**Background**

People who cook outdoors with a tabletop gas grill or pizza oven need a firm place for it, with gas, tools, food and waste within reach. Garden and DIY stores ask us for an outdoor grill cart cabinet with folding side tables, which the buyer builds at home from a flat pack. We plan 20,000 a year.

**Goals**

- A fixed worktop, 850 to 950 mm high, for an appliance of 40 kg on a footprint of up to 750 x 500 mm.
- A table on each side. One is at least 300 x 500 mm, level with the worktop within 2 mm, and carries 100 N anywhere. The other is at least 600 x 450 mm and carries 200 N anywhere, also on paving that is 10 mm out of level.
- A closed cupboard for a 9 kg gas cylinder: foot ring 200 mm across, body 300 mm, height 450 mm, 200 N full. Its hose must reach the grill, and leaked gas must run out at floor level.
- Open storage for 150 N.
- Places for a waste bag (30 N), a 280 mm kitchen roll, seasoning jars, and tongs and a cloth (20 N).
- It rolls over paving fully loaded and stays put when parked.

**Constraints**

- Tables folded: at most 1,250 mm wide, and through an 800 mm gate lengthways.
- At most 45 kg, so that two people can lift it over a step.
- Outdoors all year, in rain, from -20 to +40 °C.
- One hexagon key for every screw.
- Factory cost, packed: at most 140 euros.
- We make metal garden furniture and have presses, laser cutting, welding, tube and wire bending, machining, plastics moulding and a paint line. Regular suppliers cover castings, extrusions, timber, glass, textiles, plating, springs and catalogue hardware.

**Design reasoning**

## What the loads ask

Rolling with its tables folded, the cart carries 780 N and weighs about 440 N. On uneven paving it can rock on two opposite wheels, with 1,220 / 2 = 610 N on each. Castors rated at 60 kg (590 N) would be too weak even for that.

Parked, a wheel can bear at most all that rests on its side of the cart. The right side bears most with the wheels turned to the left and 200 N at the large table's hinge: about 235 N of the cart, 240 of the appliance, 155 of the cylinder, 130 of the stored things and 210 of the table's load, together 970 N. A load on the small table only relieves it. So I chose braked castors rated at 120 kg (1,177 N).

I add a load of my own: someone leans on the worktop with 100 N. Shared by four posts over the 0.76 m from floor to worktop, that is 19 Nm at a post's joint.

## Two tables, two ways to hold them

| Choice | Taken | Other option | Why it loses |
|---|---|---|---|
| Frame | four posts screwed to trays | welded frame | ships as a box of 820 x 570 x 750 mm, mostly air |
| Large table | hinge and folding legs | brackets on the cart | 200 N at its edge is 148 Nm about the near wheels, turned inward; the empty cart resists with 153 Nm at best |
| Small table | slotted brackets | hinge and folding stay | more moving parts, and a hinge beside a flush worktop leaves little room to turn |
| Tops | 430 stainless | 304, or painted steel | 304 costs more and magnets don't hold it; hot pans mark paint |

The small table is 354 x 610 mm. Its 100 N acts only 428 mm outside the wheels, so it needs no legs.

The large table, 715 x 484 mm, folds down between the right posts and becomes the cabinet's right wall. Its hinge is 822 mm above the ground and its end reaches 696 mm from the hinge, so it passes about 5 mm over a ledge that carries two magnetic catches.

## A frame that two sides can't brace

The front is doors and an open shelf, and the table fills the right side, so only the back and left have panels. The shelf and floor trays must make stiff corners: each meets each post with two M6 screws, 26 or 31 mm apart. I estimate that a corner slips above 30 Nm, against the 19 Nm asked; this needs a test.

Posts are 60 x 40 x 1.2 mm tube. Rivet nuts sit flush in countersunk holes, so the joined faces lie on each other. The panels have open L-slots. They slide on to started screws and drop 7 mm, so one person can fit them. Panels and doors are of 0.6 mm sheet: with 0.8 mm the cart would weigh 46.3 kg, 1.3 too much. How well such thin panels brace the frame needs a test.

Two hat stiffeners run under the worktop. With all 400 N in the middle of one, the moment is 400 x 593 / 4 = 59 Nm. Hat and adjoining sheet have about 420 mm³, which gives 141 MPa against a yield of 205.

## Legs longer than their table

The leg pivot is 813 mm above the ground, but only 671 mm lie between it and the table's far lip. The legs therefore telescope by 157 mm and fold to 656 mm.

A 35 mm tube slides in a 40 mm tube, guided by pressed ribs and clamped by a knob. With the table's own weight, a load at a corner puts about 245 N on one leg. With friction of 0.15 on both faces of the clamped wall, the knob must press with 820 N, which takes about 1 Nm by hand. Screw feet give 12 mm for low ground; on high ground the legs are clamped shorter.

The legs lean out 2 degrees, so 245 N pulls on a stay with about 75 N. Each stay has two links that stop 2 degrees past straight. The pull tends to straighten them again, so a dimple in one link snaps 0.4 mm into a hole in the other.

## Lift, turn, hang

Each small-table bracket has an upright slot over a notch open at the bottom. Two shoulder screws, 40 mm apart, hold it level. Lifting the table 26 mm frees the notch, and it turns down to hang 27 mm above the waste-bag wire.

## Gas, doors and small things

The cylinder's ring drops into a 210 mm floor opening, which keeps it from sliding. That alone would let it tip at a push of 200 x 100 / 225 = 89 N at half its height. So a folded rest stands behind its body, held to the lower back panel by two screws, and a webbing strap with a buckle ties the body to the rest. Two hats flank the opening. A loose cover closes it when there is no cylinder. A 136 x 8 mm floor slot lets gas out, and the hose leaves through a grommet in the back.

The doors turn on pins in nylon bushes. The upper pin is sprung and reaches 7 mm into the shelf, so a door goes on without tools. One carries the paper roll, the other the jars.

The moulded pulls snap into the doors with 1.4 mm barbs. At -20 °C a pull shrinks about 0.5 mm more than the door. With 0.5 mm of play also taken up on one side, 0.4 mm still catches, less the tolerances of moulding and window, which I still have to work out.

## Materials and processes at 20,000 a year

Cost decides where stainless sheet goes: the three tops, the parts welded to them and the tool rail. Most other sheet is painted DC01.

| Pieces | Material | Process | What it asks |
|---|---|---|---|
| Worktop, tables | 430, 1 mm | blanked, folded, corners welded and brushed | end lips stop short of the corners, so the brake's punch passes |
| Shelf, floor, cylinder rest | DC01, 1 mm | blanked, folded, powder coated | one thickness, open corners |
| Panels, doors | DC01, 0.6 mm | the same | the same |
| Posts, legs | S235 tube | sawn, drilled or slotted, coated | stock sections, drained hollows |
| Table brackets; stay links | DC01, 2 mm; S235, 3 mm | stamped, tumbled, zinc plated | rounded corners, play in the pivots |
| Bag rod, paper arm | 304 wire, 6 and 5 mm | CNC bent | one bend radius |
| Door and leg pins, shoulder screws | bolt and cold-heading steel | headed, rolled, plated | no undercuts but rolled grooves |
| Pulls | ASA | injection moulded | draft, lead-in on the barbs |

Castors, catches, knobs, feet, bushes, grommet, straps, rivets, nuts and M6 screws are bought.

## From flat pack to cart

The factory welds and coats the posts, sets the nuts, and builds the doors and the large table with its legs. The buyer then:

1. screws the posts to the upturned worktop, then stands the frame up;
2. fits the side panel, shelf and back panels, then the cylinder's rest with its strap;
3. turns it over again, fits the floor and castors, and stands it up for the cover;
4. hangs the large table and the doors;
5. fits the brackets and small table, and hooks in the bag rod.

## Check against the brief

| Target | Verdict |
|---|---|
| Appliance of 40 kg, 750 x 500 | fits on 850 x 600; 141 MPa by sum; sheet between the hats to be tested |
| Height 850 to 950 | met, 915 |
| Small table | size met; step up to 0.5 mm from play, unloaded; level and strength under 100 N to be tested |
| Large table | size met; sure hold missed, as only friction holds the leg height; 200 N on one side wall gives 126 MPa; unstiffened top, knob grip and detent to be tested |
| Paving 10 mm out | met, 12 mm of thread |
| Cylinder | fits in place: opening 210, 476 mm clear height; closed cupboard missed while the large table is up; hose window provided; rest and strap provided, their hold on a 0.6 mm panel to be tested; the door catches are 431 mm apart, with less than 280 mm beside them, so they must move to let a 300 x 450 mm cylinder in freely; the way in and gas outflow to be tested |
| Storage 150 N | to be tested; the shelf has no stiffener |
| Waste bag 30 N | 15 N on each arm, 169 mm out, gives about 120 MPa against 190 for annealed 304; all 30 N on one arm could double it, so harder drawn wire must be specified; uneven loading to be tested |
| Roll, jars, tongs and cloth | places provided; 285 mm clear for the roll; 20 N on the tool rail gives about 15 MPa against 205 |
| Rolling and parking | wheel load met: at most about 970 N on a wheel rated at 1,177; rolling over paving joints and brakes to be tested |
| Folded width 1,250 | met, 1,117 with bag rod and brake pedals swung out |
| Gate 800 | met, 732 with pedals swung out |
| Mass 45 kg | not shown yet, about 44.2 by sum: the bare parts come to about 43.4 and paint adds about 0.8; castors counted at 440 g each, to be weighed, as 200 g more on each would use up the 0.8 kg left, and so would sheet 3% over its thickness |
| Weather | pulls at -20 °C not shown: 0.4 mm of catch before tolerances, which may ask for longer barbs; corrosion to be tested |
| One key | met for the 71 socket screws, 4 mm; tightening the castors' threaded stems by hand to be tested |
| 140 euros | not costed, which must be done before release; served by painted steel, flat packing and catalogue parts |

The mass is roughly 13 kg of tops, 10 of shelf and floor, 7 of panels and doors, 9 of posts and legs, and 4 of the rest.

These weak spots remain open:

- Only friction holds the leg height.
- The large table's magnets need about 39 N to release, which is high for one hand; weaker catches must be found that still hold it on the move.
- The small table jams if lifted by its outer edge; it must be lifted by its sides, and needs marked grips there.
- Small things can fall through the 54 mm gap between shelf and side panel; the shelf needs a strip like the floor's, which weighs about 0.3 kg.
- About sixty screws make a long assembly for the buyer; the client must say whether that will do.

Besides these, the changes named in the table, the costing, the weighing and the tests, two points hold up the release, and the model below has neither a leg lock nor a fixed right wall:

1. Give each leg a positive lock, in steps of at most 2 mm. The crossbar shortens both legs alike, so a foot's 12 mm must cover a step as well as paving 10 mm out. I still have to work out teeth that bear 245 N and part when the knob is loosened.
2. Ask the client whether the cupboard may stand open on the right while the large table is up. A fixed wall there would add cost and, with 490 x 476 mm of 0.6 mm sheet, about 1.1 kg, but only 45 - 44.2 = 0.8 kg is left, or 0.5 kg once the shelf has its strip.

design.py (build123d, millimetres) builds the pieces and their assembly, and ends with product, the parts list, where each made piece names the folder of its shop programs. Its other words: bodies: what moves as one, the first standing still; joins: how the copies of a body hold; joints: a tree, each at 0 in the pose drawn; stops: copies that meet at the end of a range; loops: pins that close a linkage; followers: pushed along until they touch; springs: their two ends; order: each copy with the way it comes from, and how far; show: about six seconds of the product at work; limbs: a latch, tab or flap that bends as part of its piece; carries: the load of its use; yearly: how many are made in a year; spec: the ratings, loads, sizes and flows of such a product. Part 1 of 2:

FILE: design.py
"""Outdoor grill cart: a two-door cabinet on castors, with a short and a long folding side table."""
from math import cos, radians, sin, sqrt, tan

from build123d import *


SIDES = (-1, 1)
UP, DOWN = (Align.CENTER, Align.CENTER, Align.MIN), (Align.CENTER, Align.CENTER, Align.MAX)

# Stock
THIN, LIGHT, SHEET, STOUT, STIFF, STRIP, PLATE, LINK = 0.6, 0.8, 1, 1.2, 1.5, 2, 2.5, 3  # gauges; panels and doors are THIN
TUBE_R, WIRE, WIRE_R = 2, 5, 7.5
CORNER_GAP, SEAM = 0.5, 0.1  # a tray's bends end this far short of each other; the gap in a welded corner
LIP_CLEAR = 80
HAT_W, HAT_H, HAT_FOOT, TOP_HAT_X, BASE_HAT_Y = 26, 16, 10, 140, 130  # stiffeners under the grill and the gas cylinder
SNAP_FIT, SNAP_PAINT = 0.5, 0.3  # play in a painted window, and behind its sheet

# Fasteners: M6 screws in countersunk rivet nuts, so that the joined faces lie on each other, and 4 mm rivets
M6, CLEAR, NUT_HOLE, NUT_HEAD, NUT_L = 6, 6.6, 9.1, 10, 14.5
NUT_SEAT = (NUT_HOLE / 2, NUT_HEAD / 2)
RIVET, RIVET_HOLE, PLAY = 4, 4.2, 0.1
WASHER, WASHER_GAP = 0.5, 0.8  # DIN 137 wave washers brake the stays
SHOULDER, SHOULDER_L, SHOULDER_HOLE = 9, 4.5, 9.4
SHOULDER_HEAD, SHOULDER_HEAD_H, SHOULDER_HEAD_R, SOCKET, SOCKET_DEEP, THREAD_L = 15, 4, 3, 4, 2.5, 14
KEY_DROP = 7  # a panel drops so far on its started screws

# Worktop and posts
TOP_L, TOP_W, TOP_H, TOP_Z, TOP_LIP = 850, 600, 60, 915, 33
RIM_Z = TOP_Z - TOP_H
POST_A, POST_B, POST_X, POST_Y = 60, 40, 380, 265
INNER_X, INNER_Y, OUTER_X, FRONT = POST_X - POST_A / 2, POST_Y - POST_B / 2, POST_X + POST_A / 2, -POST_Y - POST_B / 2
CASTOR_H, CASTOR_STEM, WHEEL, TREAD, TRAIL = 104, 10, 88, 32, 27
SPIGOT, SPIGOT_H = 12.5, 1.15  # the M10 stem screws into a DIN 929 nut, whose spigot centres it in the foot plate
POST_Z = CASTOR_H + PLATE
POST_L = RIM_Z - PLATE - POST_Z
PLATE_INSET, PLATE_SCREWS = 15, (98, 122)  # from the worktop's corner
PLATE_HOLES = [p for s in PLATE_SCREWS for p in ((s, PLATE_INSET), (PLATE_INSET, s))]
POSTS = {"Rear right post": (1, 1), "Rear left post": (-1, 1), "Front left post": (-1, -1), "Front right post": (1, -1)}

# Shelf, base and panels
BAY_L, BAY_W = 2 * INNER_X, 2 * INNER_Y
SHELF_Z, SHELF_H, SHELF_W, SHELF_LIP, TONGUE = 673, 45, 565, 16, (108, 42)
BASE_Z, BASE_H, BASE_W, BASE_LIP = 152, 40, 570, 12
SHELF_SCREWS, BASE_SCREWS = ([(254, -10), (270, 9 - h)] for h in (SHELF_H, BASE_H))  # y, and z from the top: two at each post make a stiff corner
WELL_X, WELL, WELL_PEGS = 180, 210, ((-92, 92), (92, -92))  # takes the foot ring of a 9 kg gas cylinder
FLOOR_VENT, FLOOR_VENT_Y = (136, 8), 165
COVER, COVER_R, COVER_DISH, COVER_PEG, COVER_DEEP, COVER_SLOT = 240, 20, 198, 5, 2, (45, 20)
STRIP_W, STRIP_IN, STRIP_RIVETS = 486, 330, [(338, y) for y in (-230, 0, 230)]
LEDGE_X, LEDGE_Z, LEDGE_OUT, LEDGE_DRIP, LEDGE_CUT = 368, 120, 396, 8, (383, 100)
LEDGE_CATCH_Y, LEDGE_CATCH_Z = 139, 135
PANEL_Z, PANEL_TOP, PANEL_DEEP, PANEL_SCREW = 154, 842, 25, 13.5
SIDE_X, SIDE_SCREWS, VENT, VENT_Y, VENT_Z = -405, (210, 470, 730), (80, 20), 65, 662
BACK_Y, BACK_H, BACK_SCREWS = 282, 343.5, (65, 280)
BACK_Z = (PANEL_Z, PANEL_TOP - BACK_H)
REST_W, REST_H, REST_DEEP, REST_FOOT, REST_Z = 300, 40, 128, 30, 380  # stands behind the gas cylinder's body
REST_Y, REST_SCREW, REST_RIVET, BUCKLE = BACK_Y - THIN - REST_DEEP, 134, 15, (50, 8, 32)
WINDOW, WINDOW_R, WINDOW_AT, TRIM, TRIM_LIP = (100, 70), 14, (150, 70), 1.5, 3  # for the gas hose, which a rubber grommet guards

# Doors
DOOR_W, DOOR_H, DOOR_DEEP, DOOR_LIP, DOOR_GAP = 345, 470, 20, 14, 3
DOOR_X, DOOR_Z, DOOR_BACK = (DOOR_GAP + DOOR_W) / 2, BASE_Z + DOOR_GAP, FRONT + DOOR_DEEP
DOOR_TOP, DOOR_MID = DOOR_Z + DOOR_H, DOOR_Z + DOOR_H / 2
HINGE_X, HINGE_IN, DOOR_SWING = 334, 9, 120
HINGE_Y, HEEL, SEAT_W = FRONT + HINGE_IN, DOOR_X + DOOR_W / 2 - THIN - HINGE_X, 14  # HEEL: from the pins to the door's side wall
DOOR_BUSH_HOLE, DOOR_BUSH_FLANGE = 8.2, 1  # the pins turn in nylon bushes
PIN, PIN_HOLE, PIN_JOURNAL, PIN_HEX, PIN_COLLAR = 6, 6.4, 8, 10, DOOR_GAP - DOOR_BUSH_FLANGE
PIN_OUT, PIN_NOSE, PIN_TAIL, PIN_TAIL_L, CLIP, CLIP_GROOVE = 10, 2, 4, 16, 0.7, 5  # spring pin
SPRING_D, SPRING_WIRE, SPRING_L, SPRING_FREE = 8.4, 0.7, 24, 30
CLIP_Z = DOOR_TOP - THIN - STOUT - CLIP
GUIDE_Z = CLIP_Z - SPRING_L
PULL_X, PULL_W, PULL_H, PULL_RIM, PULL_DEEP, PULL_WALL, PULL_LIP = 58, 50, 152, 3, 16, 1.8, 15
PULL_BODY = (PULL_W - 2 * PULL_RIM, PULL_H - 2 * PULL_RIM)
BARB, BARB_W, BARB_X, SNAP_L, SNAP_SLIT = 1.4, 12, -PULL_LIP / 2, PULL_DEEP - PULL_WALL, 1.5  # the barbs still catch when frost shrinks the pull
CATCH_WINDOW, CATCH_FACE, CATCH_PROUD, CATCH_BARB = (48, 12), (54, 16), 2, 0.8  # snap-in magnetic catch
CATCH_Y, CATCH_Z = DOOR_BACK + CATCH_PROUD, (161, 616)
CATCH_W, CATCH_SCREWS = 92, ([(0, 28)], [(-36, 12), (36, 12)])  # in the lower and the upper bracket's foot
CLAMP_X, BOX_X, MOUNT_Z, MOUNT_L, MOUNT_H, MOUNT_FOOT = -230, 195, 520, 200, 64, 14  # inside the doors
MOUNT_SCREWS = [(x, z) for x in (-60, 60) for z in (-18, 18)]
HOOK_X, HOOK_Z, HOOK_HOLE, HOOK_W, HOOK_GAP = 84, 10, 12, 10, 1.8
BOX_L, BOX_W, BOX_H, BOX_BACK = 240, 80, 45, 70
CLAMP_L, CLAMP_H, CHANNEL, ARM_DROP, ARM_L = 150, 56, WIRE + 0.6, 70, 290  # takes an 11 inch kitchen roll

# Short table
SHORT_L, SHORT_W, SHORT_OUT, SHORT_LIP = 354, 610, -781, 30
SHORT_X = SHORT_OUT + SHORT_L / 2
HANG_X, HANG_Z, HANG_PITCH, HANG_LIFT, HANG_Y = -452, 842, 40, 26, 277.5
BRACKET_Y = HANG_Y + SHOULDER_L - 0.5 - STRIP / 2
BRACKET_SCREWS = [(8, 293), (-122, 293)]  # from the slot and from the cart's middle
FRAME_SCREW_Y, FRAME_SCREWS = 262, (789, 832)
RAIL_L, RAIL_H, RAIL_OFF, RAIL_FOOT, RAIL_SCREW, RAIL_Z = 486, 28, 10, 28, 230, 883
ROD, ROD_Y, ROD_Z, ROD_OUT = 6, 200, 443, -633  # a finger's room lies between the rod and the folded table
ROD_HOLE, ROD_HOLE_Y, ROD_HOLE_Z = 11, 262, 490
JOG_X, JOG_H, JOG_TOP, JOG_NECK = -535, 30, 88, 60

# Long table
LONG_IN, LONG_OUT, LONG_W, LONG_H, LONG_Z, LONG_LIP, LONG_END_LIP = 378, 1093, 484, 40, 835, 7, 18
LONG_X, LONG_L = (LONG_IN + LONG_OUT) / 2, LONG_OUT - LONG_IN
HAND_SLOT = (100, 20)
PIVOT_X, PIVOT_Z = 397, 822  # the table's end swings 5 clear of the ledge
LEG_X, LEG_Y, LEG_Z, LEG_LEAN = 1067, 203.5, 813, 2
INNER, INNER_ABOVE, INNER_L, OUTER, OUTER_TOP, OUTER_L = 35, 9, 460, 40, 320, 478  # places on a leg count from its pivot
OUTER_Y = LEG_Y + (OUTER - 2 * SHEET - INNER) / 2  # the slotted wall lies flat on the inner leg
FORK_W, LEG_PIN_HEAD, LEG_PIN_END = INNER + 1 + 2 * STRIP, (10, 2), 3  # leg bracket and its pin
LEG_PIN_GRIP = FORK_W + 0.5
KNOB_AT, LEG_TRAVEL, MARK_AT, MARK = 347, 157, 314, (20, 3)
SLOT, SLOT_AT = (LEG_TRAVEL + M6 + 2 * PLAY, CLEAR), OUTER_TOP - KNOB_AT - LEG_TRAVEL / 2
RIB_L, RIB_W, RIBS = 112, 17, ((0, 1), (90, 2), (180, 1))  # each rib's wall and depth leave 1 of play both ways
BAR_AT, BAR_H, BAR_L, VENT_HOLE = 779, 20, 2 * OUTER_Y - OUTER, 5
FOOT, FOOT_H, FOOT_STUD, INSERT_HEAD, INSERT_THREAD = 36, 11, 30, 3, 14
LEG_AXIS = (-sin(radians(LEG_LEAN)), 0, cos(radians(LEG_LEAN)))
KNOB_POINT = Vector(LEG_X, 0, LEG_Z) - Vector(LEG_AXIS) * KNOB_AT
STAY_AT, STAY_OFF, STAY_ANGLE, STAY_PAST = 139, 7, 137.5, 2  # the knee locks STAY_PAST beyond straight
LINK_W, LOWER_LINK, UPPER_LINK = 15, 104, 115
TAB_AT, TAB_W, TAB_R, RELIEF = 17, 8, 2.5, (3.5, 2)
DIMPLE_AT, DIMPLE, DIMPLE_IN, DIMPLE_HOLE = 47, 3, 0.4, 4  # a dimple in the upper link's tail snaps into a hole in the lower link
DIMPLE_H, LINK_HOLE = WASHER_GAP + DIMPLE_IN, PIN + 2 * PLAY
LINK_TAIL = DIMPLE_AT + LINK_W / 2  # long enough to spring
BUSH, BUSH_H, BUSH_NECK = 14, 3.5, LINK + 0.2
LOWER_Y = LEG_Y + INNER / 2 + BUSH_H + LINK / 2
UPPER_Y = LOWER_Y + LINK + WASHER_GAP
ANCHOR_Y = UPPER_Y + WASHER_GAP + (LINK + STIFF) / 2
ANCHOR_H = LONG_W / 2 - SHEET - ANCHOR_Y  # from an anchor's feet to the middle of its crown
STAY_FOOT = Vector(LEG_X, 0, LEG_Z) + Vector(STAY_OFF, 0, -STAY_AT).rotate(Axis.Y, -LEG_LEAN)
STAY_KNEE = STAY_FOOT + Vector(LOWER_LINK, 0, 0).rotate(Axis.Y, -STAY_ANGLE - STAY_PAST / 2)
STAY_HEAD = STAY_KNEE + Vector(UPPER_LINK, 0, 0).rotate(Axis.Y, -STAY_ANGLE + STAY_PAST / 2)
STRAP_X, STRAP_W, STRAP_T, STRAP_DROP = 485, 25, 2, 100  # the strap's halves meet under the folded crossbar
STRAP_GRIP = 2.8  # its rivets squeeze the tape


def fixings():
    """Every rivet nut: what it holds, the piece it is set in, its place, the way it faces, and what its screw passes through."""
    for post, (sx, sy) in POSTS.items():
        for x, y in PLATE_HOLES:
            yield "posts", "Worktop-1", (sx * (TOP_L / 2 - x), sy * (TOP_W / 2 - y), RIM_Z), (0, 0, -1), PLATE
        post += "-1"
        for use, top, pair in (("shelf", SHELF_Z, SHELF_SCREWS), ("base", BASE_Z, BASE_SCREWS)):
            for y, z in pair:
                yield use, post, (sx * INNER_X, sy * y, top + z), (-sx, 0, 0), SHEET
        if sy > 0:
            for z in [z0 + z for z0 in BACK_Z for z in BACK_SCREWS]:
                yield "back", post, (sx * INNER_X, BACK_Y - PANEL_SCREW, z), (-sx, 0, 0), THIN
        if sx < 0:
            for z in SIDE_SCREWS:
                yield "side", post, (SIDE_X + PANEL_SCREW, sy * INNER_Y, z), (0, -sy, 0), THIN
            for z in FRAME_SCREWS:
                yield "frame brackets", post, (-OUTER_X, sy * FRAME_SCREW_Y, z), (-1, 0, 0), PLATE
        else:
            yield "long table", post, (PIVOT_X, sy * INNER_Y, PIVOT_Z), (0, -sy, 0), SHOULDER_L
    for s, hand in zip(SIDES, ("Front", "Rear")):
        for x, y in BRACKET_SCREWS:
            yield "table brackets", "Short table-1", (HANG_X + x, s * y, RIM_Z), (0, 0, -1), STRIP
        yield "rail", "Short table-1", (SHORT_OUT, s * RAIL_SCREW, RAIL_Z), (-1, 0, 0), STOUT
        for z in (HANG_Z, HANG_Z - HANG_PITCH):
            yield "short table", f"{hand} frame bracket-1", (HANG_X, s * HANG_Y, z), (0, s, 0), SHOULDER_L
        yield "knobs", f"{hand} inner leg-1", KNOB_POINT + (0, s * (LEG_Y - INNER / 2), 0), (0, -s, 0), SHEET
    for s, hand in zip(SIDES, ("Left", "Right")):
        yield "door pins", f"{hand} door-1", (s * HINGE_X, HINGE_Y, DOOR_Z), (0, 0, -1), 0
    for x, z in MOUNT_SCREWS:
        yield "clamp", "Door mount-1", (CLAMP_X + x, DOOR_BACK, MOUNT_Z + z), (0, 1, 0), SHEET
    for x, y in CATCH_SCREWS[0]:
        yield "lower catch", "Lower catch bracket-1", (x, CATCH_Y + y, BASE_Z - SHEET), (0, 0, 1), SHEET
    for x, y in CATCH_SCREWS[1]:
        yield "upper catch", "Shelf-1", (x, CATCH_Y + y, SHELF_Z - SHELF_H), (0, 0, -1), STOUT
    for s in SIDES:
        yield "cylinder rest", "Cylinder rest-1", (WELL_X + s * REST_SCREW, BACK_Y - THIN, REST_Z), (0, 1, 0), THIN


NUTS = list(fixings())
PIVOTS = [n for n in NUTS if n[0] in ("long table", "short table")]
SCREWS = [n for n in NUTS if n not in PIVOTS and n[0] not in ("door pins", "knobs")]


def seat(at, way, off=0):
    """A place whose z axis points along way, off from the point at."""
    return Plane(Vector(at) + Vector(way) * off, z_dir=way).location


def nut_seats(host, origin):
    return [seat(Vector(at) - Vector(origin), way) for _, piece, at, way, _ in NUTS if piece == host + "-1"]


def folded(plane, points, t, length, r=None):
    """Folded sheet: the middle line of its section on plane, drawn out evenly to both sides."""
    radius, (start, *corners) = (r or t) + t / 2, map(Vector, points)
    with BuildPart() as sheet:
        with BuildSketch(plane):
            with BuildLine():
                for corner, onward in zip(corners, corners[1:]):
                    way = (corner - start).normalized()
                    turn = way.get_signed_angle(onward - corner, Vector(0, 0, 1))
                    flat = Line(start, corner - way * radius * tan(radians(abs(turn) / 2)))
                    start = JernArc(flat @ 1, way, radius, turn) @ 1
                Line(start, corners[-1])
            trace(line_width=t)
        extrude(amount=length / 2, both=True)
    return sheet.part


def channel(length, w, h, t, lip=0):
    """A face on z = 0 with two walls hanging from its long edges, and their inward lips."""
    y, z = (w - t) / 2, t / 2 - h
    half = [(y, -t / 2), (y, z), (w / 2 - lip, z)] if lip else [(y, -t / 2), (y, -h)]
    return folded(Plane.YZ, [(-u, v) for u, v in half[::-1]] + half, t, length)


def tray(l, w, h, t, lip=0, end_lip=0, end_clear=LIP_CLEAR):
    """Four walls. The lips of the end walls stop end_clear short of the corners, so that the brake's punch passes them."""
    corner = 2 * t + CORNER_GAP
    with BuildPart() as ends:
        add(channel(w - 2 * corner, l, h, t))
        if end_lip:
            with Locations((0, 0, -h)):
                Box(w - 2 * end_clear + 3 * t, l, 2 * corner + t, mode=Mode.SUBTRACT)
            add(channel(w - 2 * end_clear, l, h, t, end_lip))
    with BuildPart() as part:
        add(channel(l - 2 * corner, w, h, t, lip))
        add(ends.part, rotation=(0, 0, 90))
    return part.part


def top_tray(l, w, h, lip, end_lip, end_clear=LIP_CLEAR):
    """A stainless top: its walls run on past their bends and meet, to be welded and ground."""
    t = SHEET
    with BuildPart() as walls:
        add(channel(l - 2 * (t + SEAM), w, h, t, lip))
        with GridLocations(l - t, w - 4 * t, 2, 2):
            Box(t, 4 * t, h, align=DOWN)
        Box(l, w, 2 * t, align=DOWN, mode=Mode.SUBTRACT)
        add(tray(l, w, h, t, lip, end_lip, end_clear))
    return walls.part


def tube(a, b, wall, length):
    with BuildPart() as part:
        with BuildSketch():
            RectangleRounded(a, b, TUBE_R)
            RectangleRounded(a - 2 * wall, b - 2 * wall, TUBE_R - wall, mode=Mode.SUBTRACT)
        extrude(amount=length)
    return part.part


def bent_wire(points, d=WIRE):
    with BuildPart() as wire:
        with BuildLine() as path:
            FilletPolyline(*points, radius=WIRE_R)
        with BuildSketch(Plane(path.line @ 0, z_dir=path.line % 0)):
            Circle(d / 2)
        sweep()
        chamfer([f.outer_wire().edge() for f in faces().filter_by(GeomType.PLANE)], 0.5)
    return wire.part


def keyhole(side):
    """Open to the flange's edge, which lies toward side: the panel slides on to started screws and drops."""
    with BuildSketch() as sketch:
        with Locations((0, -KEY_DROP / 2)):
            SlotCenterToCenter(KEY_DROP, CLEAR, rotation=90)
        with Locations((side * PANEL_SCREW / 2, -KEY_DROP)):
            SlotCenterToCenter(PANEL_SCREW, CLEAR)
        fillet(vertices().sort_by_distance((side * CLEAR / 2, CLEAR / 2 - KEY_DROP, 0))[0], 2)
    return sketch.sketch


# ---- Frame
def make_worktop():
    with BuildPart() as top:
        add(top_tray(TOP_L, TOP_W, TOP_H, TOP_LIP, TOP_LIP))
        with Locations(*nut_seats("Worktop", (0, 0, TOP_Z))):
            CounterSinkHole(*NUT_SEAT, SHEET, 90)
    return top.part


def stiffener(length):  # a hat section along x, hanging from z = 0
    t, y = LIGHT, (HAT_W - LIGHT) / 2
    half = [(y, t / 2 - HAT_H), (y, -t / 2), (HAT_W / 2 + HAT_FOOT, -t / 2)]
    return folded(Plane.YZ, [(-u, v) for u, v in half[::-1]] + half, t, length)


def make_top_stiffener():
    return stiffener(TOP_W - 7)


def make_base_stiffener():
    return stiffener(BAY_L - 6)


def post_holes(name):
    sx, sy = POSTS[name]
    rod = [(seat((-POST_A / 2, sy * (ROD_HOLE_Y - POST_Y), ROD_HOLE_Z - POST_Z), (-1, 0, 0)), ROD_HOLE)] if sx < 0 else []
    return [(place, NUT_HOLE) for place in nut_seats(name, (sx * POST_X, sy * POST_Y, POST_Z))] + rod


def drilled_tube(a, b, length, start, holes):
    """holes: a place on the tube's face and a diameter each; those for rivet nuts are countersunk."""
    with BuildPart() as part:
        with Locations((0, 0, start)):
            add(tube(a, b, STOUT, length))
        for place, d in holes:
            with Locations(place):
                if d == NUT_HOLE:
                    CounterSinkHole(*NUT_SEAT, STOUT, 90)
                else:
                    Hole(d / 2, STOUT)
    return part.part


def post(name):
    return drilled_tube(POST_A, POST_B, POST_L, 0, post_holes(name))


def make_rear_right_post():
    return post("Rear right post")


def make_rear_left_post():
    return post("Rear left post")


def make_front_left_post():
    return post("Front left post")


def make_front_right_post():
    return post("Front right post")


def make_top_plate():  # origin under the worktop's corner
    edge, arm, reach = 5, PLATE_INSET + 12, PLATE_SCREWS[-1] + 12
    with BuildPart() as plate:
        with BuildSketch():
            Polygon((edge, edge), (reach, edge), (reach, arm), (arm, reach), (edge, reach), align=None)
            fillet(vertices(), 6)
            with Locations(*PLATE_HOLES):
                Circle(CLEAR / 2, mode=Mode.SUBTRACT)
            with Locations((40, 40)):  # vents the post
                Circle(6, mode=Mode.SUBTRACT)
        extrude(amount=PLATE)
    return plate.part


def make_foot_plate():
    with BuildPart() as plate:
        with BuildSketch():
            RectangleRounded(POST_A, POST_B, TUBE_R)
            Circle(SPIGOT / 2, mode=Mode.SUBTRACT)
            with Locations((23, 13)):  # drains the post
                Circle(2, mode=Mode.SUBTRACT)
        extrude(amount=PLATE)
    return plate.part

def make_shelf():  # origin in the middle of the front top edge
    with BuildPart() as shelf:
        with Locations((0, SHELF_W / 2)):
            add(tray(BAY_L, SHELF_W, SHELF_H, SHEET, SHELF_LIP))
        with BuildSketch(Plane.XY.offset(-SHELF_H)):  # a tongue on the front lip takes the catch bracket
            with Locations((0, SHELF_LIP - 6)):
                RectangleRounded(*TONGUE, 5, align=(Align.CENTER, Align.MIN))
        extrude(amount=SHEET)
        with Locations(*[(s * HINGE_X, HINGE_Y - FRONT) for s in SIDES]):  # the spring pins, and the way to press them out
            Hole(PIN_HOLE / 2)
            with Locations((0, 0, -SHELF_H)):
                Hole(DOOR_BUSH_HOLE / 2, SHEET)
        with Locations(*[seat((0, s * y - FRONT, z), (1, 0, 0)) for s in SIDES for y, z in SHELF_SCREWS]):
            Hole(CLEAR / 2, BAY_L)
        with Locations(*nut_seats("Shelf", (0, FRONT, SHELF_Z))):
            CounterSinkHole(*NUT_SEAT, SHEET, 90)
    return shelf.part


def make_base():
    with BuildPart() as base:
        add(tray(BAY_L, BASE_W, BASE_H, SHEET, BASE_LIP))
        with BuildSketch():
            with Locations((WELL_X, 0)):
                Circle(WELL / 2)
                with Locations(*WELL_PEGS):
                    Circle(COVER_PEG / 2 + COVER_DEEP + 0.5)
                with Locations((0, FLOOR_VENT_Y)):
                    SlotOverall(*FLOOR_VENT)
            with Locations(*[(s * HINGE_X, HINGE_Y) for s in SIDES]):
                Circle(DOOR_BUSH_HOLE / 2)
            with Locations(*[(s * x, y) for s in SIDES for x, y in STRIP_RIVETS]):
                Circle(RIVET_HOLE / 2)
            with Locations((0, CATCH_Y + STOUT)):  # the catch bracket comes up through this slit
                SlotOverall(CATCH_W + 4, 3)
            with Locations(*[(x, CATCH_Y + y) for x, y in CATCH_SCREWS[0]]):
                Circle(CLEAR / 2)
        extrude(amount=-SHEET, mode=Mode.SUBTRACT)
        with Locations(*[seat((0, s * y, z), (1, 0, 0)) for s in SIDES for y, z in BASE_SCREWS]):
            Hole(CLEAR / 2, BAY_L)
    return base.part

def make_floor_cover():
    with BuildPart() as cover:
        with BuildSketch():
            RectangleRounded(COVER, COVER, COVER_R)
        extrude(amount=SHEET)
        for at, d in [((0, 0), COVER_DISH)] + [(peg, COVER_PEG) for peg in WELL_PEGS]:  # pressed down into the base's holes
            with Locations((*at, 0)):
                Cone(d / 2, d / 2 + COVER_DEEP, COVER_DEEP, align=DOWN)
            with Locations((*at, SHEET)):
                Cone(d / 2, d / 2 + COVER_DEEP, COVER_DEEP, align=DOWN, mode=Mode.SUBTRACT)
        with BuildSketch():
            SlotOverall(*COVER_SLOT)
        extrude(amount=-COVER_DEEP, mode=Mode.SUBTRACT)
    return cover.part


def make_filler_strip():  # closes the floor up to the side panel
    width = -SIDE_X - STRIP_IN - 2
    with BuildPart() as strip:
        with BuildSketch():
            with Locations((-width / 2, 0)):
                RectangleRounded(width, STRIP_W, 5)
            with Locations(*[(STRIP_IN - x, y) for x, y in STRIP_RIVETS]):
                Circle(RIVET_HOLE / 2, mode=Mode.SUBTRACT)
        extrude(amount=STOUT)
    return strip.part


def make_ledge():  # origin at the inner edge, on the base
    t = STOUT
    riser, step, out = LEDGE_X - STRIP_IN - t / 2, LEDGE_Z - BASE_Z - t / 2, LEDGE_OUT - STRIP_IN
    drip = Vector(out, step) + Vector(LEDGE_DRIP, 0).rotate(Axis.Z, -60)
    with BuildPart() as ledge:
        add(folded(Plane.XZ, [(0, t / 2), (riser, t / 2), (riser, step), (out, step), drip], t, STRIP_W))
        fillet(edges().filter_by(Axis.Z).group_by(Axis.X)[0], 6)
        with BuildSketch():  # room for the hand that pulls the table off its magnets
            with Locations((LEDGE_CUT[0] - STRIP_IN, 0)):
                RectangleRounded(40, LEDGE_CUT[1], 3, align=(Align.MIN, Align.CENTER))
        extrude(amount=-BASE_H - 10, mode=Mode.SUBTRACT)
        with BuildSketch(Plane.YZ.offset(riser)):
            with Locations(*[(s * LEDGE_CATCH_Y, LEDGE_CATCH_Z - BASE_Z) for s in SIDES]):
                RectangleRounded(*CATCH_WINDOW, 0.8)
        extrude(amount=t, both=True, mode=Mode.SUBTRACT)
        with Locations(*[(x - STRIP_IN, y, t) for x, y in STRIP_RIVETS]):
            Hole(RIVET_HOLE / 2, t)
    return ledge.part


def make_side_panel():  # origin in the middle of the outer face's lower edge
    height = PANEL_TOP - PANEL_Z
    with BuildPart() as panel:
        with Locations((0, 0, height / 2)):
            add(tray(height, BAY_W, PANEL_DEEP, THIN), rotation=(0, -90, 0))
        with BuildSketch(Plane.YZ):
            with Locations(*[(s * VENT_Y, VENT_Z - PANEL_Z) for s in SIDES]):
                RectangleRounded(*VENT, 8)
        extrude(amount=THIN, mode=Mode.SUBTRACT)
        with BuildSketch(Plane.XZ):
            with Locations(*[(PANEL_SCREW, z - PANEL_Z) for z in SIDE_SCREWS]):
                add(keyhole(1))
        extrude(amount=BAY_W, both=True, mode=Mode.SUBTRACT)
    return panel.part


def back_panel():  # origin in the middle of the outer face's lower edge
    with BuildPart() as panel:
        with Locations((0, 0, BACK_H / 2)):
            add(tray(BAY_L, BACK_H, PANEL_DEEP, THIN), rotation=(-90, 0, 0))
        with BuildSketch(Plane.YZ):
            with Locations(*[(-PANEL_SCREW, z) for z in BACK_SCREWS]):
                add(keyhole(-1))
        extrude(amount=BAY_L, both=True, mode=Mode.SUBTRACT)
    return panel.part


def make_lower_back_panel():
    with BuildPart() as panel:
        add(back_panel())
        with Locations(*[seat((WELL_X + s * REST_SCREW, 0, REST_Z - BACK_Z[0]), (0, 1, 0)) for s in SIDES]):
            Hole(CLEAR / 2, THIN)
    return panel.part


def make_upper_back_panel():
    with BuildPart() as panel:
        add(back_panel())
        with BuildSketch(Plane.XZ):
            with Locations(WINDOW_AT):
                RectangleRounded(*WINDOW, WINDOW_R)
            with Locations(*[(s * BAY_L / 2, SHELF_Z - (SHELF_H + KEY_DROP) / 2 - BACK_Z[1]) for s in SIDES]):  # the shelf passes the flanges
                RectangleRounded(7, SHELF_H + KEY_DROP + 4, 1)
        extrude(amount=PANEL_DEEP, mode=Mode.SUBTRACT)
    return panel.part


def make_cylinder_rest():  # origin in the middle of its front; its feet lie on the back panel
    t = SHEET
    x, y = (REST_W - t) / 2, REST_DEEP - t / 2
    half = [(x, t / 2), (x, y), (REST_W / 2 - REST_FOOT, y)]
    with BuildPart() as rest:
        add(folded(Plane.XY, [(-u, v) for u, v in half[::-1]] + half, t, REST_H))
        with Locations(*nut_seats("Cylinder rest", (WELL_X, REST_Y, REST_Z))):
            CounterSinkHole(*NUT_SEAT, t, 90)
        with Locations(seat((0, REST_RIVET, 0), (1, 0, 0))):
            Hole(RIVET_HOLE / 2, REST_W)
    return rest.part


# ---- Doors
def door(side):
    """Origin in the middle of the outer face; the hinge lies toward side."""
    hinge = (side * (HINGE_X - DOOR_X), HINGE_IN)
    with BuildPart() as part:
        add(tray(DOOR_W, DOOR_H, DOOR_DEEP, THIN, DOOR_LIP), rotation=(90, 0, 0))
        with BuildSketch(Plane.XZ):
            with Locations((side * (PULL_X - DOOR_X), 0)):
                RectangleRounded(PULL_BODY[0] + SNAP_FIT, PULL_BODY[1] + SNAP_FIT, 2)
        extrude(amount=-THIN, mode=Mode.SUBTRACT)
        with Locations((*hinge, DOOR_H / 2)):
            Hole(PIN_HOLE / 2, THIN)
        with Locations(seat((*hinge, -DOOR_H / 2), (0, 0, -1))):
            CounterSinkHole(*NUT_SEAT, THIN, 90)
    return part.part


def make_left_door():
    return door(-1)


def make_right_door():
    return door(1)


def pull_opening():
    """The recess that the fingers enter, open toward +z."""
    w, h = PULL_BODY[0] - 2 * PULL_WALL - PULL_LIP, PULL_BODY[1] - 2 * PULL_WALL
    with BuildPart() as room:
        with BuildSketch(Plane.XY.offset(PULL_WALL)):
            with Locations((-PULL_LIP / 2, 0)):
                RectangleRounded(w, h, 1.2)
        extrude(amount=-PULL_DEEP, taper=1)
    return room.part


def pull_undercut():
    """The room behind the finger lip, open toward +x."""
    start = PULL_BODY[0] / 2 - PULL_WALL - PULL_LIP - 2
    with BuildPart() as room:
        with BuildSketch(Plane.YZ.offset(start)):
            with Locations((0, PULL_WALL - PULL_DEEP + 0.2)):
                Rectangle(PULL_BODY[1] - 2 * PULL_WALL - 1.2, PULL_DEEP - PULL_WALL - 0.9, align=(Align.CENTER, Align.MIN))
        extrude(amount=PULL_W / 2 - start, taper=-0.6)
    return room.part


def make_pull():  # the rim lies on z = 0, the finger lip toward +x
    end, grip = PULL_BODY[1] / 2, THIN + SNAP_PAINT
    with BuildPart() as pull:
        with BuildSketch():
            RectangleRounded(PULL_W, PULL_H, 4)
        extrude(amount=PULL_WALL, taper=3)
        fillet(edges().group_by(Axis.Z)[-1], 1)
        with BuildSketch():
            RectangleRounded(*PULL_BODY, 2.5)
        extrude(amount=-PULL_DEEP, taper=1)
        with BuildSketch(Plane.XZ):  # a slit frees a snap arm in each end wall
            with Locations((BARB_X, 0)):
                Rectangle(BARB_W + 2 * SNAP_SLIT, SNAP_L, align=(Align.CENTER, Align.MAX))
            with Locations((BARB_X, -grip)):
                Rectangle(BARB_W, SNAP_L, align=(Align.CENTER, Align.MAX), mode=Mode.SUBTRACT)
            fillet(vertices().group_by(Axis.Y)[0], 0.7)
        extrude(amount=PULL_H, both=True, mode=Mode.SUBTRACT)
        with BuildSketch(Plane.YZ.offset(BARB_X)):  # barbs that catch behind the door's skin
            Polygon((end - 1, -grip), (end - 1, -6), (end - 0.2, -6), (end + BARB, -grip - 0.6), (end + BARB, -grip), align=None)
            mirror(about=Plane.YZ)
        extrude(amount=BARB_W / 2, both=True)
        add([pull_opening(), pull_undercut()], mode=Mode.SUBTRACT)
    return pull.part


def make_door_pin():  # the collar's top is z = 0
    with BuildPart() as pin:
        with BuildSketch():
            RegularPolygon(PIN_HEX / 2, 6, major_radius=False)
        extrude(amount=-PIN_COLLAR)
        Cylinder(M6 / 2, THREAD_L, align=UP)
        Cylinder(PIN / 2, PIN_COLLAR + PIN_JOURNAL, align=DOWN)
        chamfer([edges().sort_by(Axis.Z)[i] for i in (0, -1)], 0.6)
    return pin.part


def make_spring_pin():  # origin under the circlip
    neck = PIN_OUT - SPRING_L
    with BuildPart() as pin:
        with Locations((0, 0, neck)):
            Cylinder(PIN / 2, DOOR_TOP - GUIDE_Z, align=UP)
            Cylinder(PIN_TAIL / 2, PIN_TAIL_L, align=DOWN)
        fillet(edges().sort_by(Axis.Z)[-1], PIN_NOSE)
        Cylinder(PIN / 2, CLIP + 0.05, align=UP, mode=Mode.SUBTRACT)
        Cylinder(CLIP_GROOVE / 2, CLIP + 0.05, align=UP)
    return pin.part


def make_pin_spring():
    with BuildPart() as spring:
        Cylinder(SPRING_D / 2, SPRING_L, align=UP)
        Hole(SPRING_D / 2 - SPRING_WIRE)
    return spring.part


def make_pin_guide():  # origin in the spring's seat; its back lies toward +x, on the door's side wall
    t = STOUT
    back, top = HEEL - t / 2, SPRING_L + CLIP + t / 2
    with BuildPart() as guide:
        add(folded(Plane.XZ, [(-8, top), (back, top), (back, -t / 2), (-8, -t / 2)], t, SEAT_W))
        fillet(edges().filter_by(Axis.Z).group_by(Axis.X)[0], 3)
        Hole(PIN_TAIL / 2 + 0.2)
        with Locations((0, 0, top)):
            Hole(PIN_HOLE / 2, t)
    return guide.part


def make_pin_seat():  # backs the lower pin's rivet nut; origin on the door's bottom wall
    t = STRIP
    with BuildPart() as plate:
        add(folded(Plane.XZ, [(-20, t / 2), (HEEL - t / 2, t / 2), (HEEL - t / 2, 36)], t, SEAT_W, r=1))
        fillet(edges().filter_by(Axis.Z).group_by(Axis.X)[0] + edges().filter_by(Axis.X).group_by(Axis.Z)[-1], 3)
        Hole(NUT_HOLE / 2)
    return plate.part


def make_door_mount():  # origin in the middle of the crown
    t = SHEET
    foot, z = THIN + t / 2 - DOOR_DEEP, (MOUNT_H - t) / 2
    half = [(-t / 2, z), (foot, z), (foot, z + MOUNT_FOOT)]
    with BuildPart() as mount:
        add(folded(Plane.YZ, [(u, -v) for u, v in half[::-1]] + half, t, MOUNT_L))
        with Locations(*[seat((x, 0, z), (0, 1, 0)) for x, z in MOUNT_SCREWS]):
            CounterSinkHole(*NUT_SEAT, t, 90)
        with BuildSketch(Plane.XZ):
            with Locations(*[(s * HOOK_X, HOOK_Z + HOOK_HOLE / 2) for s in SIDES]):
                RectangleRounded(HOOK_HOLE, HOOK_HOLE, 0.6)
        extrude(amount=t, mode=Mode.SUBTRACT)
    return mount.part


def make_holder_clamp():  # origin in the middle of its back
    t = SHEET
    half = [(CHANNEL + t / 2, (CHANNEL + t) / 2), (t / 2, (CHANNEL + t) / 2), (t / 2, CLAMP_H / 2)]
    with BuildPart() as clamp:
        add(folded(Plane.YZ, [(u, -v) for u, v in half[::-1]] + half, t, CLAMP_L))
        ends = edges().filter_by(Axis.Y).group_by(Axis.Z)
        fillet(ends[0] + ends[-1], 5)
        with Locations(*[seat((x, t, z), (0, 1, 0)) for x, z in MOUNT_SCREWS]):
            Hole(CLEAR / 2, t)
    return clamp.part


ARM_END = CLAMP_L / 2 + WIRE_R + 1
ARM_PATH = [(x, 0, z) for x, z in ((ARM_END, -20), (ARM_END, 0), (-ARM_END, 0), (-ARM_END, -ARM_DROP), (ARM_L - ARM_END, -ARM_DROP), (ARM_L - ARM_END, 20 - ARM_DROP))]


def make_holder_arm():  # takes a roll of kitchen paper
    return bent_wire(ARM_PATH)


def make_seasoning_box():  # origin in the middle of the lower back edge
    t, r = LIGHT, HOOK_GAP / 2
    short = 2 * (2 * t + CORNER_GAP)
    x = (BOX_L - t) / 2
    with BuildPart() as box:
        add(folded(Plane.YZ, [(t / 2, BOX_BACK - 3), (t / 2, t / 2), (BOX_W - t / 2, t / 2), (BOX_W - t / 2, BOX_H)], t, BOX_L - short))
        add(folded(Plane.XZ.offset(-BOX_W / 2), [(-x, BOX_H), (-x, t / 2), (x, t / 2), (x, BOX_H)], t, BOX_W - short))
        with BuildSketch(*[Plane.YZ.offset(s * HOOK_X) for s in SIDES]):  # two hooks
            with Locations((-r, BOX_BACK)):
                Circle(r + t)
                Circle(r, mode=Mode.SUBTRACT)
                Rectangle(10, 10, align=(Align.CENTER, Align.MAX), mode=Mode.SUBTRACT)
                with Locations((r + t / 2, 0), (-r - t / 2, 0)):
                    Rectangle(t, 7, align=(Align.CENTER, Align.MAX))
        extrude(amount=HOOK_W / 2, both=True)
        with Locations((0, BOX_W / 2)):
            with GridLocations(18, 18, 12, 3):
                Hole(3, t)
    return box.part


def catch_bracket(foot, screws, nuts=False):
    """Origin in the middle of the window, on the front face; the foot's outside lies at z = foot."""
    t, way = STOUT, 1 if foot > 0 else -1
    with BuildPart() as bracket:
        add(folded(Plane.YZ, [(t / 2, -12 * way), (t / 2, foot - way * t / 2), (screws[0][1] + 18, foot - way * t / 2)], t, CATCH_W))
        fillet(edges().filter_by(Axis.Z).group_by(Axis.Y)[-1] + edges().filter_by(Axis.Y).group_by(Axis.Z)[min(0, way)], 4)
        with BuildSketch(Plane.XZ):
            RectangleRounded(*CATCH_WINDOW, 0.8)
        extrude(amount=-t, mode=Mode.SUBTRACT)
        with Locations(*[(x, y, foot + t * nuts) for x, y in screws]):
            if nuts:
                CounterSinkHole(*NUT_SEAT, t, 90)
            else:
                Hole(CLEAR / 2, t)
    return bracket.part


def make_lower_catch_bracket():
    return catch_bracket(BASE_Z - SHEET - STOUT - CATCH_Z[0], CATCH_SCREWS[0], nuts=True)


def make_upper_catch_bracket():
    return catch_bracket(SHELF_Z - SHELF_H - CATCH_Z[1], CATCH_SCREWS[1])


# ---- Short table
def make_short_table():
    with BuildPart() as table:
        add(top_tray(SHORT_L, SHORT_W, TOP_H, SHORT_LIP, SHORT_LIP))
        with Locations(*nut_seats("Short table", (SHORT_X, 0, TOP_Z))):
            CounterSinkHole(*NUT_SEAT, SHEET, 90)
    return table.part


def make_end_rail():
    t = STOUT
    half = [(t / 2 - RAIL_OFF, RAIL_L / 2 - RAIL_FOOT), (-t / 2, RAIL_L / 2 - RAIL_FOOT), (-t / 2, RAIL_L / 2)]
    with BuildPart() as rail:
        add(folded(Plane.XY, [(u, -v) for u, v in half[::-1]] + half, t, RAIL_H))
        ends = edges().filter_by(Axis.X).group_by(Axis.Y)
        fillet(ends[0] + ends[-1], 4)
        with Locations(*[seat((0, s * RAIL_SCREW, 0), (1, 0, 0)) for s in SIDES]):
            Hole(CLEAR / 2, t)
    return rail.part


def table_bracket(side):
    """Origin on the upper shoulder screw, in the middle of the web."""
    t, top, heel, toe, low = STRIP, RIM_Z - HANG_Z, 17, BRACKET_SCREWS[-1][0] - 10, -50  # the heel is cut back to swing clear under the worktop's rim
    play = (SHOULDER_HOLE - SHOULDER) / 2  # slot and notch are set off by it, so that the table is level when its weight bears
    with BuildPart() as bracket:
        add(folded(Plane.YZ.offset((heel + toe) / 2), [(0, low), (0, top - t / 2), (side * 22, top - t / 2)], t, heel - toe, r=1))
        fillet(edges().filter_by(Axis.Z).group_by(Axis.Y)[min(0, -side)], 4)
        with BuildSketch(Plane.XZ):
            Polygon((toe, top), (toe, top - 10), (-67, -2), (-13, low), (heel, low), (heel, top), align=None)
            fillet(vertices().group_by(Axis.Y)[1], 20)
            fillet(vertices().group_by(Axis.Y)[0].sort_by(Axis.X)[-1], 9)
            with Locations((-play, -HANG_LIFT / 2)):
                SlotCenterToCenter(HANG_LIFT, SHOULDER_HOLE, rotation=90, mode=Mode.SUBTRACT)
            with Locations((play, -HANG_PITCH - 10)):  # the notch that locks the table level
                SlotCenterToCenter(20, SHOULDER_HOLE, rotation=90, mode=Mode.SUBTRACT)
            fillet(vertices().group_by(Axis.Y)[0].sort_by(Axis.X)[:3], 3)
            with BuildLine(mode=Mode.PRIVATE):  # the nick that the hanging table rests in
                swing = CenterArc((0, -HANG_LIFT), HANG_PITCH, 180.3, 15)
            SlotArc(swing, SHOULDER_HOLE, mode=Mode.SUBTRACT)
        extrude(amount=25, both=True, mode=Mode.INTERSECT)
        with Locations(*[(x, side * (y - BRACKET_Y), top) for x, y in BRACKET_SCREWS]):
            Hole(CLEAR / 2, t)
    return bracket.part


def make_front_table_bracket():
    return table_bracket(-1)


def make_rear_table_bracket():
    return table_bracket(1)


def frame_bracket(side):
    """Origin on the upper shoulder screw, in the outer face."""
    t, toe, low, top = PLATE, -15, -62, 11
    heel = -OUTER_X - HANG_X
    with BuildPart() as bracket:
        add(folded(Plane.XY.offset((low + top) / 2), [(toe, -side * t / 2), (heel - t / 2, -side * t / 2), (heel - t / 2, -side * 27)], t, top - low))
        with BuildSketch(Plane.XZ):  # stepped down under the worktop's corner plate
            Polygon((toe, low), (heel + 5, low), (heel + 5, 5), (24, 5), (14, top), (toe, top), align=None)
            fillet(vertices().filter_by_position(Axis.X, toe, heel), 3)
        extrude(amount=30, both=True, mode=Mode.INTERSECT)
        fillet(edges().filter_by(Axis.X).group_by(Axis.Y)[min(0, side)], 3)
        with Locations(*[seat((0, 0, z), (0, side, 0)) for z in (0, -HANG_PITCH)]):  # nearer the edge than a rivet nut may sit in thin sheet
            CounterSinkHole(*NUT_SEAT, t, 90)
        with Locations(*[seat((heel, side * (FRAME_SCREW_Y - HANG_Y), z - HANG_Z), (1, 0, 0)) for z in FRAME_SCREWS]):
            Hole(CLEAR / 2, t)
    return bracket.part


def make_front_frame_bracket():
    return frame_bracket(-1)


def make_rear_frame_bracket():
    return frame_bracket(1)


def make_shoulder_screw():  # origin under the head
    with BuildPart() as screw:
        Cylinder(SHOULDER_HEAD / 2, SHOULDER_HEAD_H, align=UP)
        fillet(edges().sort_by(Axis.Z)[-1], SHOULDER_HEAD_R)
        Cylinder(SHOULDER / 2, SHOULDER_L, align=DOWN)
        Cylinder(M6 / 2, SHOULDER_L + THREAD_L, align=DOWN)
        chamfer(edges().sort_by(Axis.Z)[0], 0.6)
        with BuildSketch(Plane.XY.offset(SHOULDER_HEAD_H)):
            RegularPolygon(SOCKET / 2, 6, major_radius=False)
        extrude(amount=-SOCKET_DEEP, mode=Mode.SUBTRACT)
    return screw.part

def rod_path():
    """One arm runs from its tip inside the post, through the wall, down, inward and out; the other mirrors it. Origin on the posts' faces."""
    wall, step, jog, heel = STOUT / 2, 5.5, JOG_X + OUTER_X, -ROD / 2
    hole = ROD_HOLE_Z - ROD_Z - ROD_HOLE / 2 + wall + ROD / 2 / cos(radians(45))  # the wire lies on the hole's lower edge
    hook = [(STOUT + ROD / 2, hole + 22), (wall + step, hole + step), (wall - step, hole - step), (heel, 0)]
    arm = [(heel, 0), (jog + JOG_NECK / 2, 0), (jog + JOG_TOP / 2, JOG_H), (jog - JOG_TOP / 2, JOG_H), (jog - JOG_NECK / 2, 0), (ROD_OUT + OUTER_X, 0)]
    half = [(x, ROD_HOLE_Y, z) for x, z in hook] + [(x, ROD_Y, z) for x, z in arm]
    return [(x, -y, z) for x, y, z in half] + half[::-1]


def make_bag_rod():
    return bent_wire(rod_path(), ROD)


# ---- Long table
def make_long_table():
    with BuildPart() as table:
        add(top_tray(LONG_L, LONG_W, LONG_H, LONG_LIP, LONG_END_LIP, LONG_W / 2 - LEG_Y + OUTER / 2 + 3))
        with BuildSketch(Plane.YZ.offset(LONG_L / 2)):
            with Locations((0, -LONG_H / 2)):
                SlotOverall(*HAND_SLOT)
        extrude(amount=-SHEET, mode=Mode.SUBTRACT)
        with Locations(seat((PIVOT_X - LONG_X, 0, PIVOT_Z - LONG_Z), (0, 1, 0))):
            Hole(SHOULDER_HOLE / 2, LONG_W)
        with Locations(((LONG_END_LIP - LONG_L) / 2, 0, -LONG_H)):  # for the strap
            Hole(RIVET_HOLE / 2, SHEET)
    return table.part


def make_leg_bracket():  # its back lies on the table's end wall, its wings under the top; origin on the leg's pivot
    t, half, nose, toe = STRIP, 14, -12, -32
    back, y, top = LONG_OUT - SHEET - t / 2 - LEG_X, (FORK_W - t) / 2, LONG_Z - SHEET - t / 2 - LEG_Z
    with BuildPart() as bracket:
        add(folded(Plane.XY, [(toe, -y), (back, -y), (back, y), (toe, y)], t, 2 * half))
        for s in SIDES:
            add(folded(Plane.YZ.offset((toe + back - 6) / 2), [(s * y, 0), (s * y, top), (s * (y + 16), top)], t, back - 6 - toe))
        with BuildSketch(Plane.XZ):  # room for the folded stay
            with Locations((nose, half)):
                RectangleRounded(40, 40, 4, align=(Align.MAX, Align.MAX))
        extrude(amount=FORK_W, both=True, mode=Mode.SUBTRACT)
        fillet(edges().filter_by(Axis.Y).group_by(Axis.Z)[0].group_by(Axis.X)[0], 8)
        wings = edges().filter_by(Axis.Z).group_by(Axis.Y)
        fillet(wings[0] + wings[-1], 3)
        with Locations(seat((0, 0, 0), (0, 1, 0))):
            Hole(PIN_HOLE / 2, INNER)
    return bracket.part

def make_leg_pin():  # origin under the head
    with BuildPart() as pin:
        Cylinder(LEG_PIN_HEAD[0] / 2, LEG_PIN_HEAD[1], align=UP)
        fillet(edges().sort_by(Axis.Z)[-1], 1)
        Cylinder(PIN / 2, LEG_PIN_GRIP + LEG_PIN_END, align=DOWN)
        chamfer(edges().sort_by(Axis.Z)[0], 0.6)
        with Locations((0, 0, -LEG_PIN_GRIP)):
            Cylinder(PIN / 2, CLIP + 0.05, align=DOWN, mode=Mode.SUBTRACT)
            Cylinder(CLIP_GROOVE / 2, CLIP + 0.05, align=DOWN)
    return pin.part


def make_stay_anchor():  # a bridge in the table, for a stay or the strap; origin on the rivet, in the middle of the sheet
    t = STIFF
    foot = ANCHOR_H - t / 2
    half = [(12, 0), (12, foot), (30, foot)]
    with BuildPart() as anchor:
        add(folded(Plane.XY.offset(-6), [(-u, v) for u, v in half[::-1]] + half, t, 30))
        ends = edges().filter_by(Axis.Y).group_by(Axis.X)
        fillet(ends[0] + ends[-1], 4)
        with Locations(seat((0, 0, 0), (0, 1, 0))):
            Hole(RIVET_HOLE / 2, t)
    return anchor.part


def make_stay_bush():  # the rivet clamps it to the leg, and the lower link turns on its neck
    with BuildPart() as bush:
        Cylinder(BUSH / 2, BUSH_H, align=DOWN)
        Cylinder(PIN / 2, BUSH_NECK, align=UP)
        Hole(RIVET_HOLE / 2)
    return bush.part


def leg_holes(side):
    """Place and diameter of each hole in an inner leg: pivot, stay, knob's nut, and the hole it hangs by for coating."""
    half = INNER / 2
    return [(seat((0, s * half, 0), (0, s, 0)), PIN_HOLE) for s in SIDES] + [
        (seat((STAY_OFF, side * half, -STAY_AT), (0, side, 0)), RIVET_HOLE),
        (seat((0, -side * half, -KNOB_AT), (0, -side, 0)), NUT_HOLE),
        (seat((side * half, 0, -STAY_AT), (side, 0, 0)), VENT_HOLE)]


def inner_leg(side):
    with BuildPart() as leg:
        add(drilled_tube(INNER, INNER, INNER_L, INNER_ABOVE - INNER_L, leg_holes(side)))
        with BuildSketch(Plane.XZ.offset(side * INNER / 2)):  # shows when the leg is drawn right out
            with Locations((0, -MARK_AT)):
                SlotOverall(*MARK)
        extrude(amount=STOUT, both=True, mode=Mode.SUBTRACT)
    return leg.part


def make_front_inner_leg():
    return inner_leg(-1)


def make_rear_inner_leg():
    return inner_leg(1)


def outer_tube():  # origin in the top end; the slot faces -y
    with BuildPart() as leg:
        with Locations((0, 0, -OUTER_L)):
            add(tube(OUTER, OUTER, SHEET, OUTER_L))
        with BuildSketch(Plane.XZ.offset(OUTER / 2)):
            with Locations((0, SLOT_AT)):
                SlotOverall(*SLOT, rotation=90)
        extrude(amount=-SHEET, mode=Mode.SUBTRACT)
    return leg.part


def make_outer_leg():
    with BuildPart() as leg:
        add(outer_tube())
        for turn, deep in RIBS:  # guide ribs, pressed into three walls from the end
            for wall, mode in ((SHEET, Mode.ADD), (0, Mode.SUBTRACT)):
                with BuildSketch(Plane(Rot(0, 0, turn) * Plane.YZ.offset(OUTER / 2 - wall).location)):
                    SlotOverall(2 * RIB_L, RIB_W, rotation=90)
                extrude(amount=-deep, taper=45, mode=mode)
        split(bisect_by=Plane.XY, keep=Keep.BOTTOM)
    return leg.part


def make_crossbar():
    with BuildPart() as bar:
        with Locations(Location((0, BAR_L / 2, 0), (90, 0, 0))):
            add(tube(OUTER, BAR_H, SHEET, BAR_L))
        with Locations((0, 0, -BAR_H / 2)):  # vent
            Hole(VENT_HOLE / 2, SHEET)
    return bar.part


def link(length, knee_hole, tail=0):
    """A stay's link along x, with its end's hole at 0 and the knee's at length."""
    with BuildPart() as part:
        with BuildSketch(Plane.XZ):
            reach = length + max(0, tail - LINK_W / 2)
            with Locations((reach / 2, 0)):
                SlotCenterToCenter(reach, LINK_W)
            Circle(LINK_HOLE / 2, mode=Mode.SUBTRACT)
            with Locations((length, 0)):
                Circle(knee_hole / 2, mode=Mode.SUBTRACT)
        extrude(amount=LINK / 2, both=True)
    return part.part


def make_lower_link():
    with BuildPart() as part:
        add(link(LOWER_LINK, LINK_HOLE))
        with Locations(seat(Vector(LOWER_LINK, 0, 0) - Vector(DIMPLE_AT, 0, 0).rotate(Axis.Y, STAY_PAST), (0, 1, 0))):
            Hole(DIMPLE_HOLE / 2)
    return part.part


def upper_link(side):
    """The tab on its tail meets the lower link's edge just past centre, and the dimple keeps it there."""
    at, root = UPPER_LINK + TAB_AT, TAB_R - sqrt(TAB_R**2 - (TAB_R - WASHER_GAP) ** 2)
    face = round(LINK_W / 2 / cos(radians(STAY_PAST)) + (TAB_AT + TAB_W / 2) * tan(radians(STAY_PAST)) + root + LINK / 2, 2)
    with BuildPart() as part:
        add(link(UPPER_LINK, RIVET_HOLE, LINK_TAIL))
        with BuildSketch(Plane.XZ):  # bend relief
            with Locations((at, LINK_W / 2)):
                RectangleRounded(TAB_W + 2 * RELIEF[0], 2 * RELIEF[1], 1.5)
        extrude(amount=LINK, both=True, mode=Mode.SUBTRACT)
        add(folded(Plane.YZ.offset(at), [(0, 0), (0, face), (-side * (1.5 * LINK + TAB_R + PLAY), face)], LINK, TAB_W, r=TAB_R))
        for face, mode in ((-side, Mode.ADD), (side, Mode.SUBTRACT)):
            with Locations(seat((UPPER_LINK + DIMPLE_AT, face * LINK / 2, 0), (0, -side, 0))):
                Cone(DIMPLE / 2 + DIMPLE_H, DIMPLE / 2, DIMPLE_H, align=UP, mode=mode)
    return part.part


def make_front_upper_link():
    return upper_link(-1)


def make_rear_upper_link():
    return upper_link(1)


# ---- Bought parts
def turned(*points):
    with BuildPart() as part:
        with BuildSketch(Plane.XZ):
            Polygon(*points, align=None)
        revolve(axis=Axis.Z)
    return part.part


def ring(bore, outside, height):
    return turned((bore / 2, 0), (outside / 2, 0), (outside / 2, height), (bore / 2, height))


def make_screw():  # ISO 7380 M6 x 16; one hexagon key builds the whole cart
    with BuildPart() as screw:
        add(turned((0, -16), (2.4, -16), (3, -15.4), (3, 0), (5.25, 0), (5.25, 0.6), (4.2, 2.2), (2.6, 3.3), (0, 3.3)))
        with BuildSketch(Plane.XY.offset(3.3)):
            RegularPolygon(SOCKET / 2, 6, major_radius=False)
        extrude(amount=-2.1, mode=Mode.SUBTRACT)
    return screw.part


def make_rivet_nut():  # M6, its head flush with z = 0; drawn before it is set
    return turned((3, -NUT_L), (4.45, -NUT_L), (4.45, 4.45 - NUT_HEAD / 2), (NUT_HEAD / 2, 0), (3.6, 0), (3.6, 6.5 - NUT_L), (3, 6.5 - NUT_L))


def make_weld_nut():  # DIN 929 M10
    with BuildPart() as nut:
        with BuildSketch():
            RegularPolygon(8.5, 6, major_radius=False)
            Circle(CASTOR_STEM / 2, mode=Mode.SUBTRACT)
        extrude(amount=8)
        with Locations((0, 0, -SPIGOT_H)):
            add(ring(10.8, SPIGOT - PLAY, SPIGOT_H))
    return nut.part


def make_blind_rivet(grip, head=8.4):
    return turned((1.2, -grip - 4), (2.2, -grip - 4), (2.9, -grip - 1.6), (2.9, -grip), (2, -grip), (2, 0), (head / 2, 0), (head / 2, 0.6), (2.7, 1.4), (1.2, 1.7))


def make_shoulder_rivet(sheet):  # a link and its washer turn on the shoulder; the tenon is set over the sheet behind
    step, r = -LINK - WASHER_GAP, RIVET / 2
    end = step - sheet
    return turned((0, end - 2), (2.4, end - 1.4), (3.5, end), (r, end), (r, step), (PIN / 2, step), (PIN / 2, 0), (5, 0), (5, 0.8), (3, 1.7), (0, 2))


def make_door_bush():  # the flange seats on z = 0, and the barb snaps behind the sheet
    bore, grip = PIN / 2 + PLAY, SHEET + SNAP_PAINT
    return turned((bore, -3), (3.8, -3), (4.5, -grip), (4, -grip), (4, 0), (6, 0), (6, DOOR_BUSH_FLANGE), (bore, DOOR_BUSH_FLANGE))
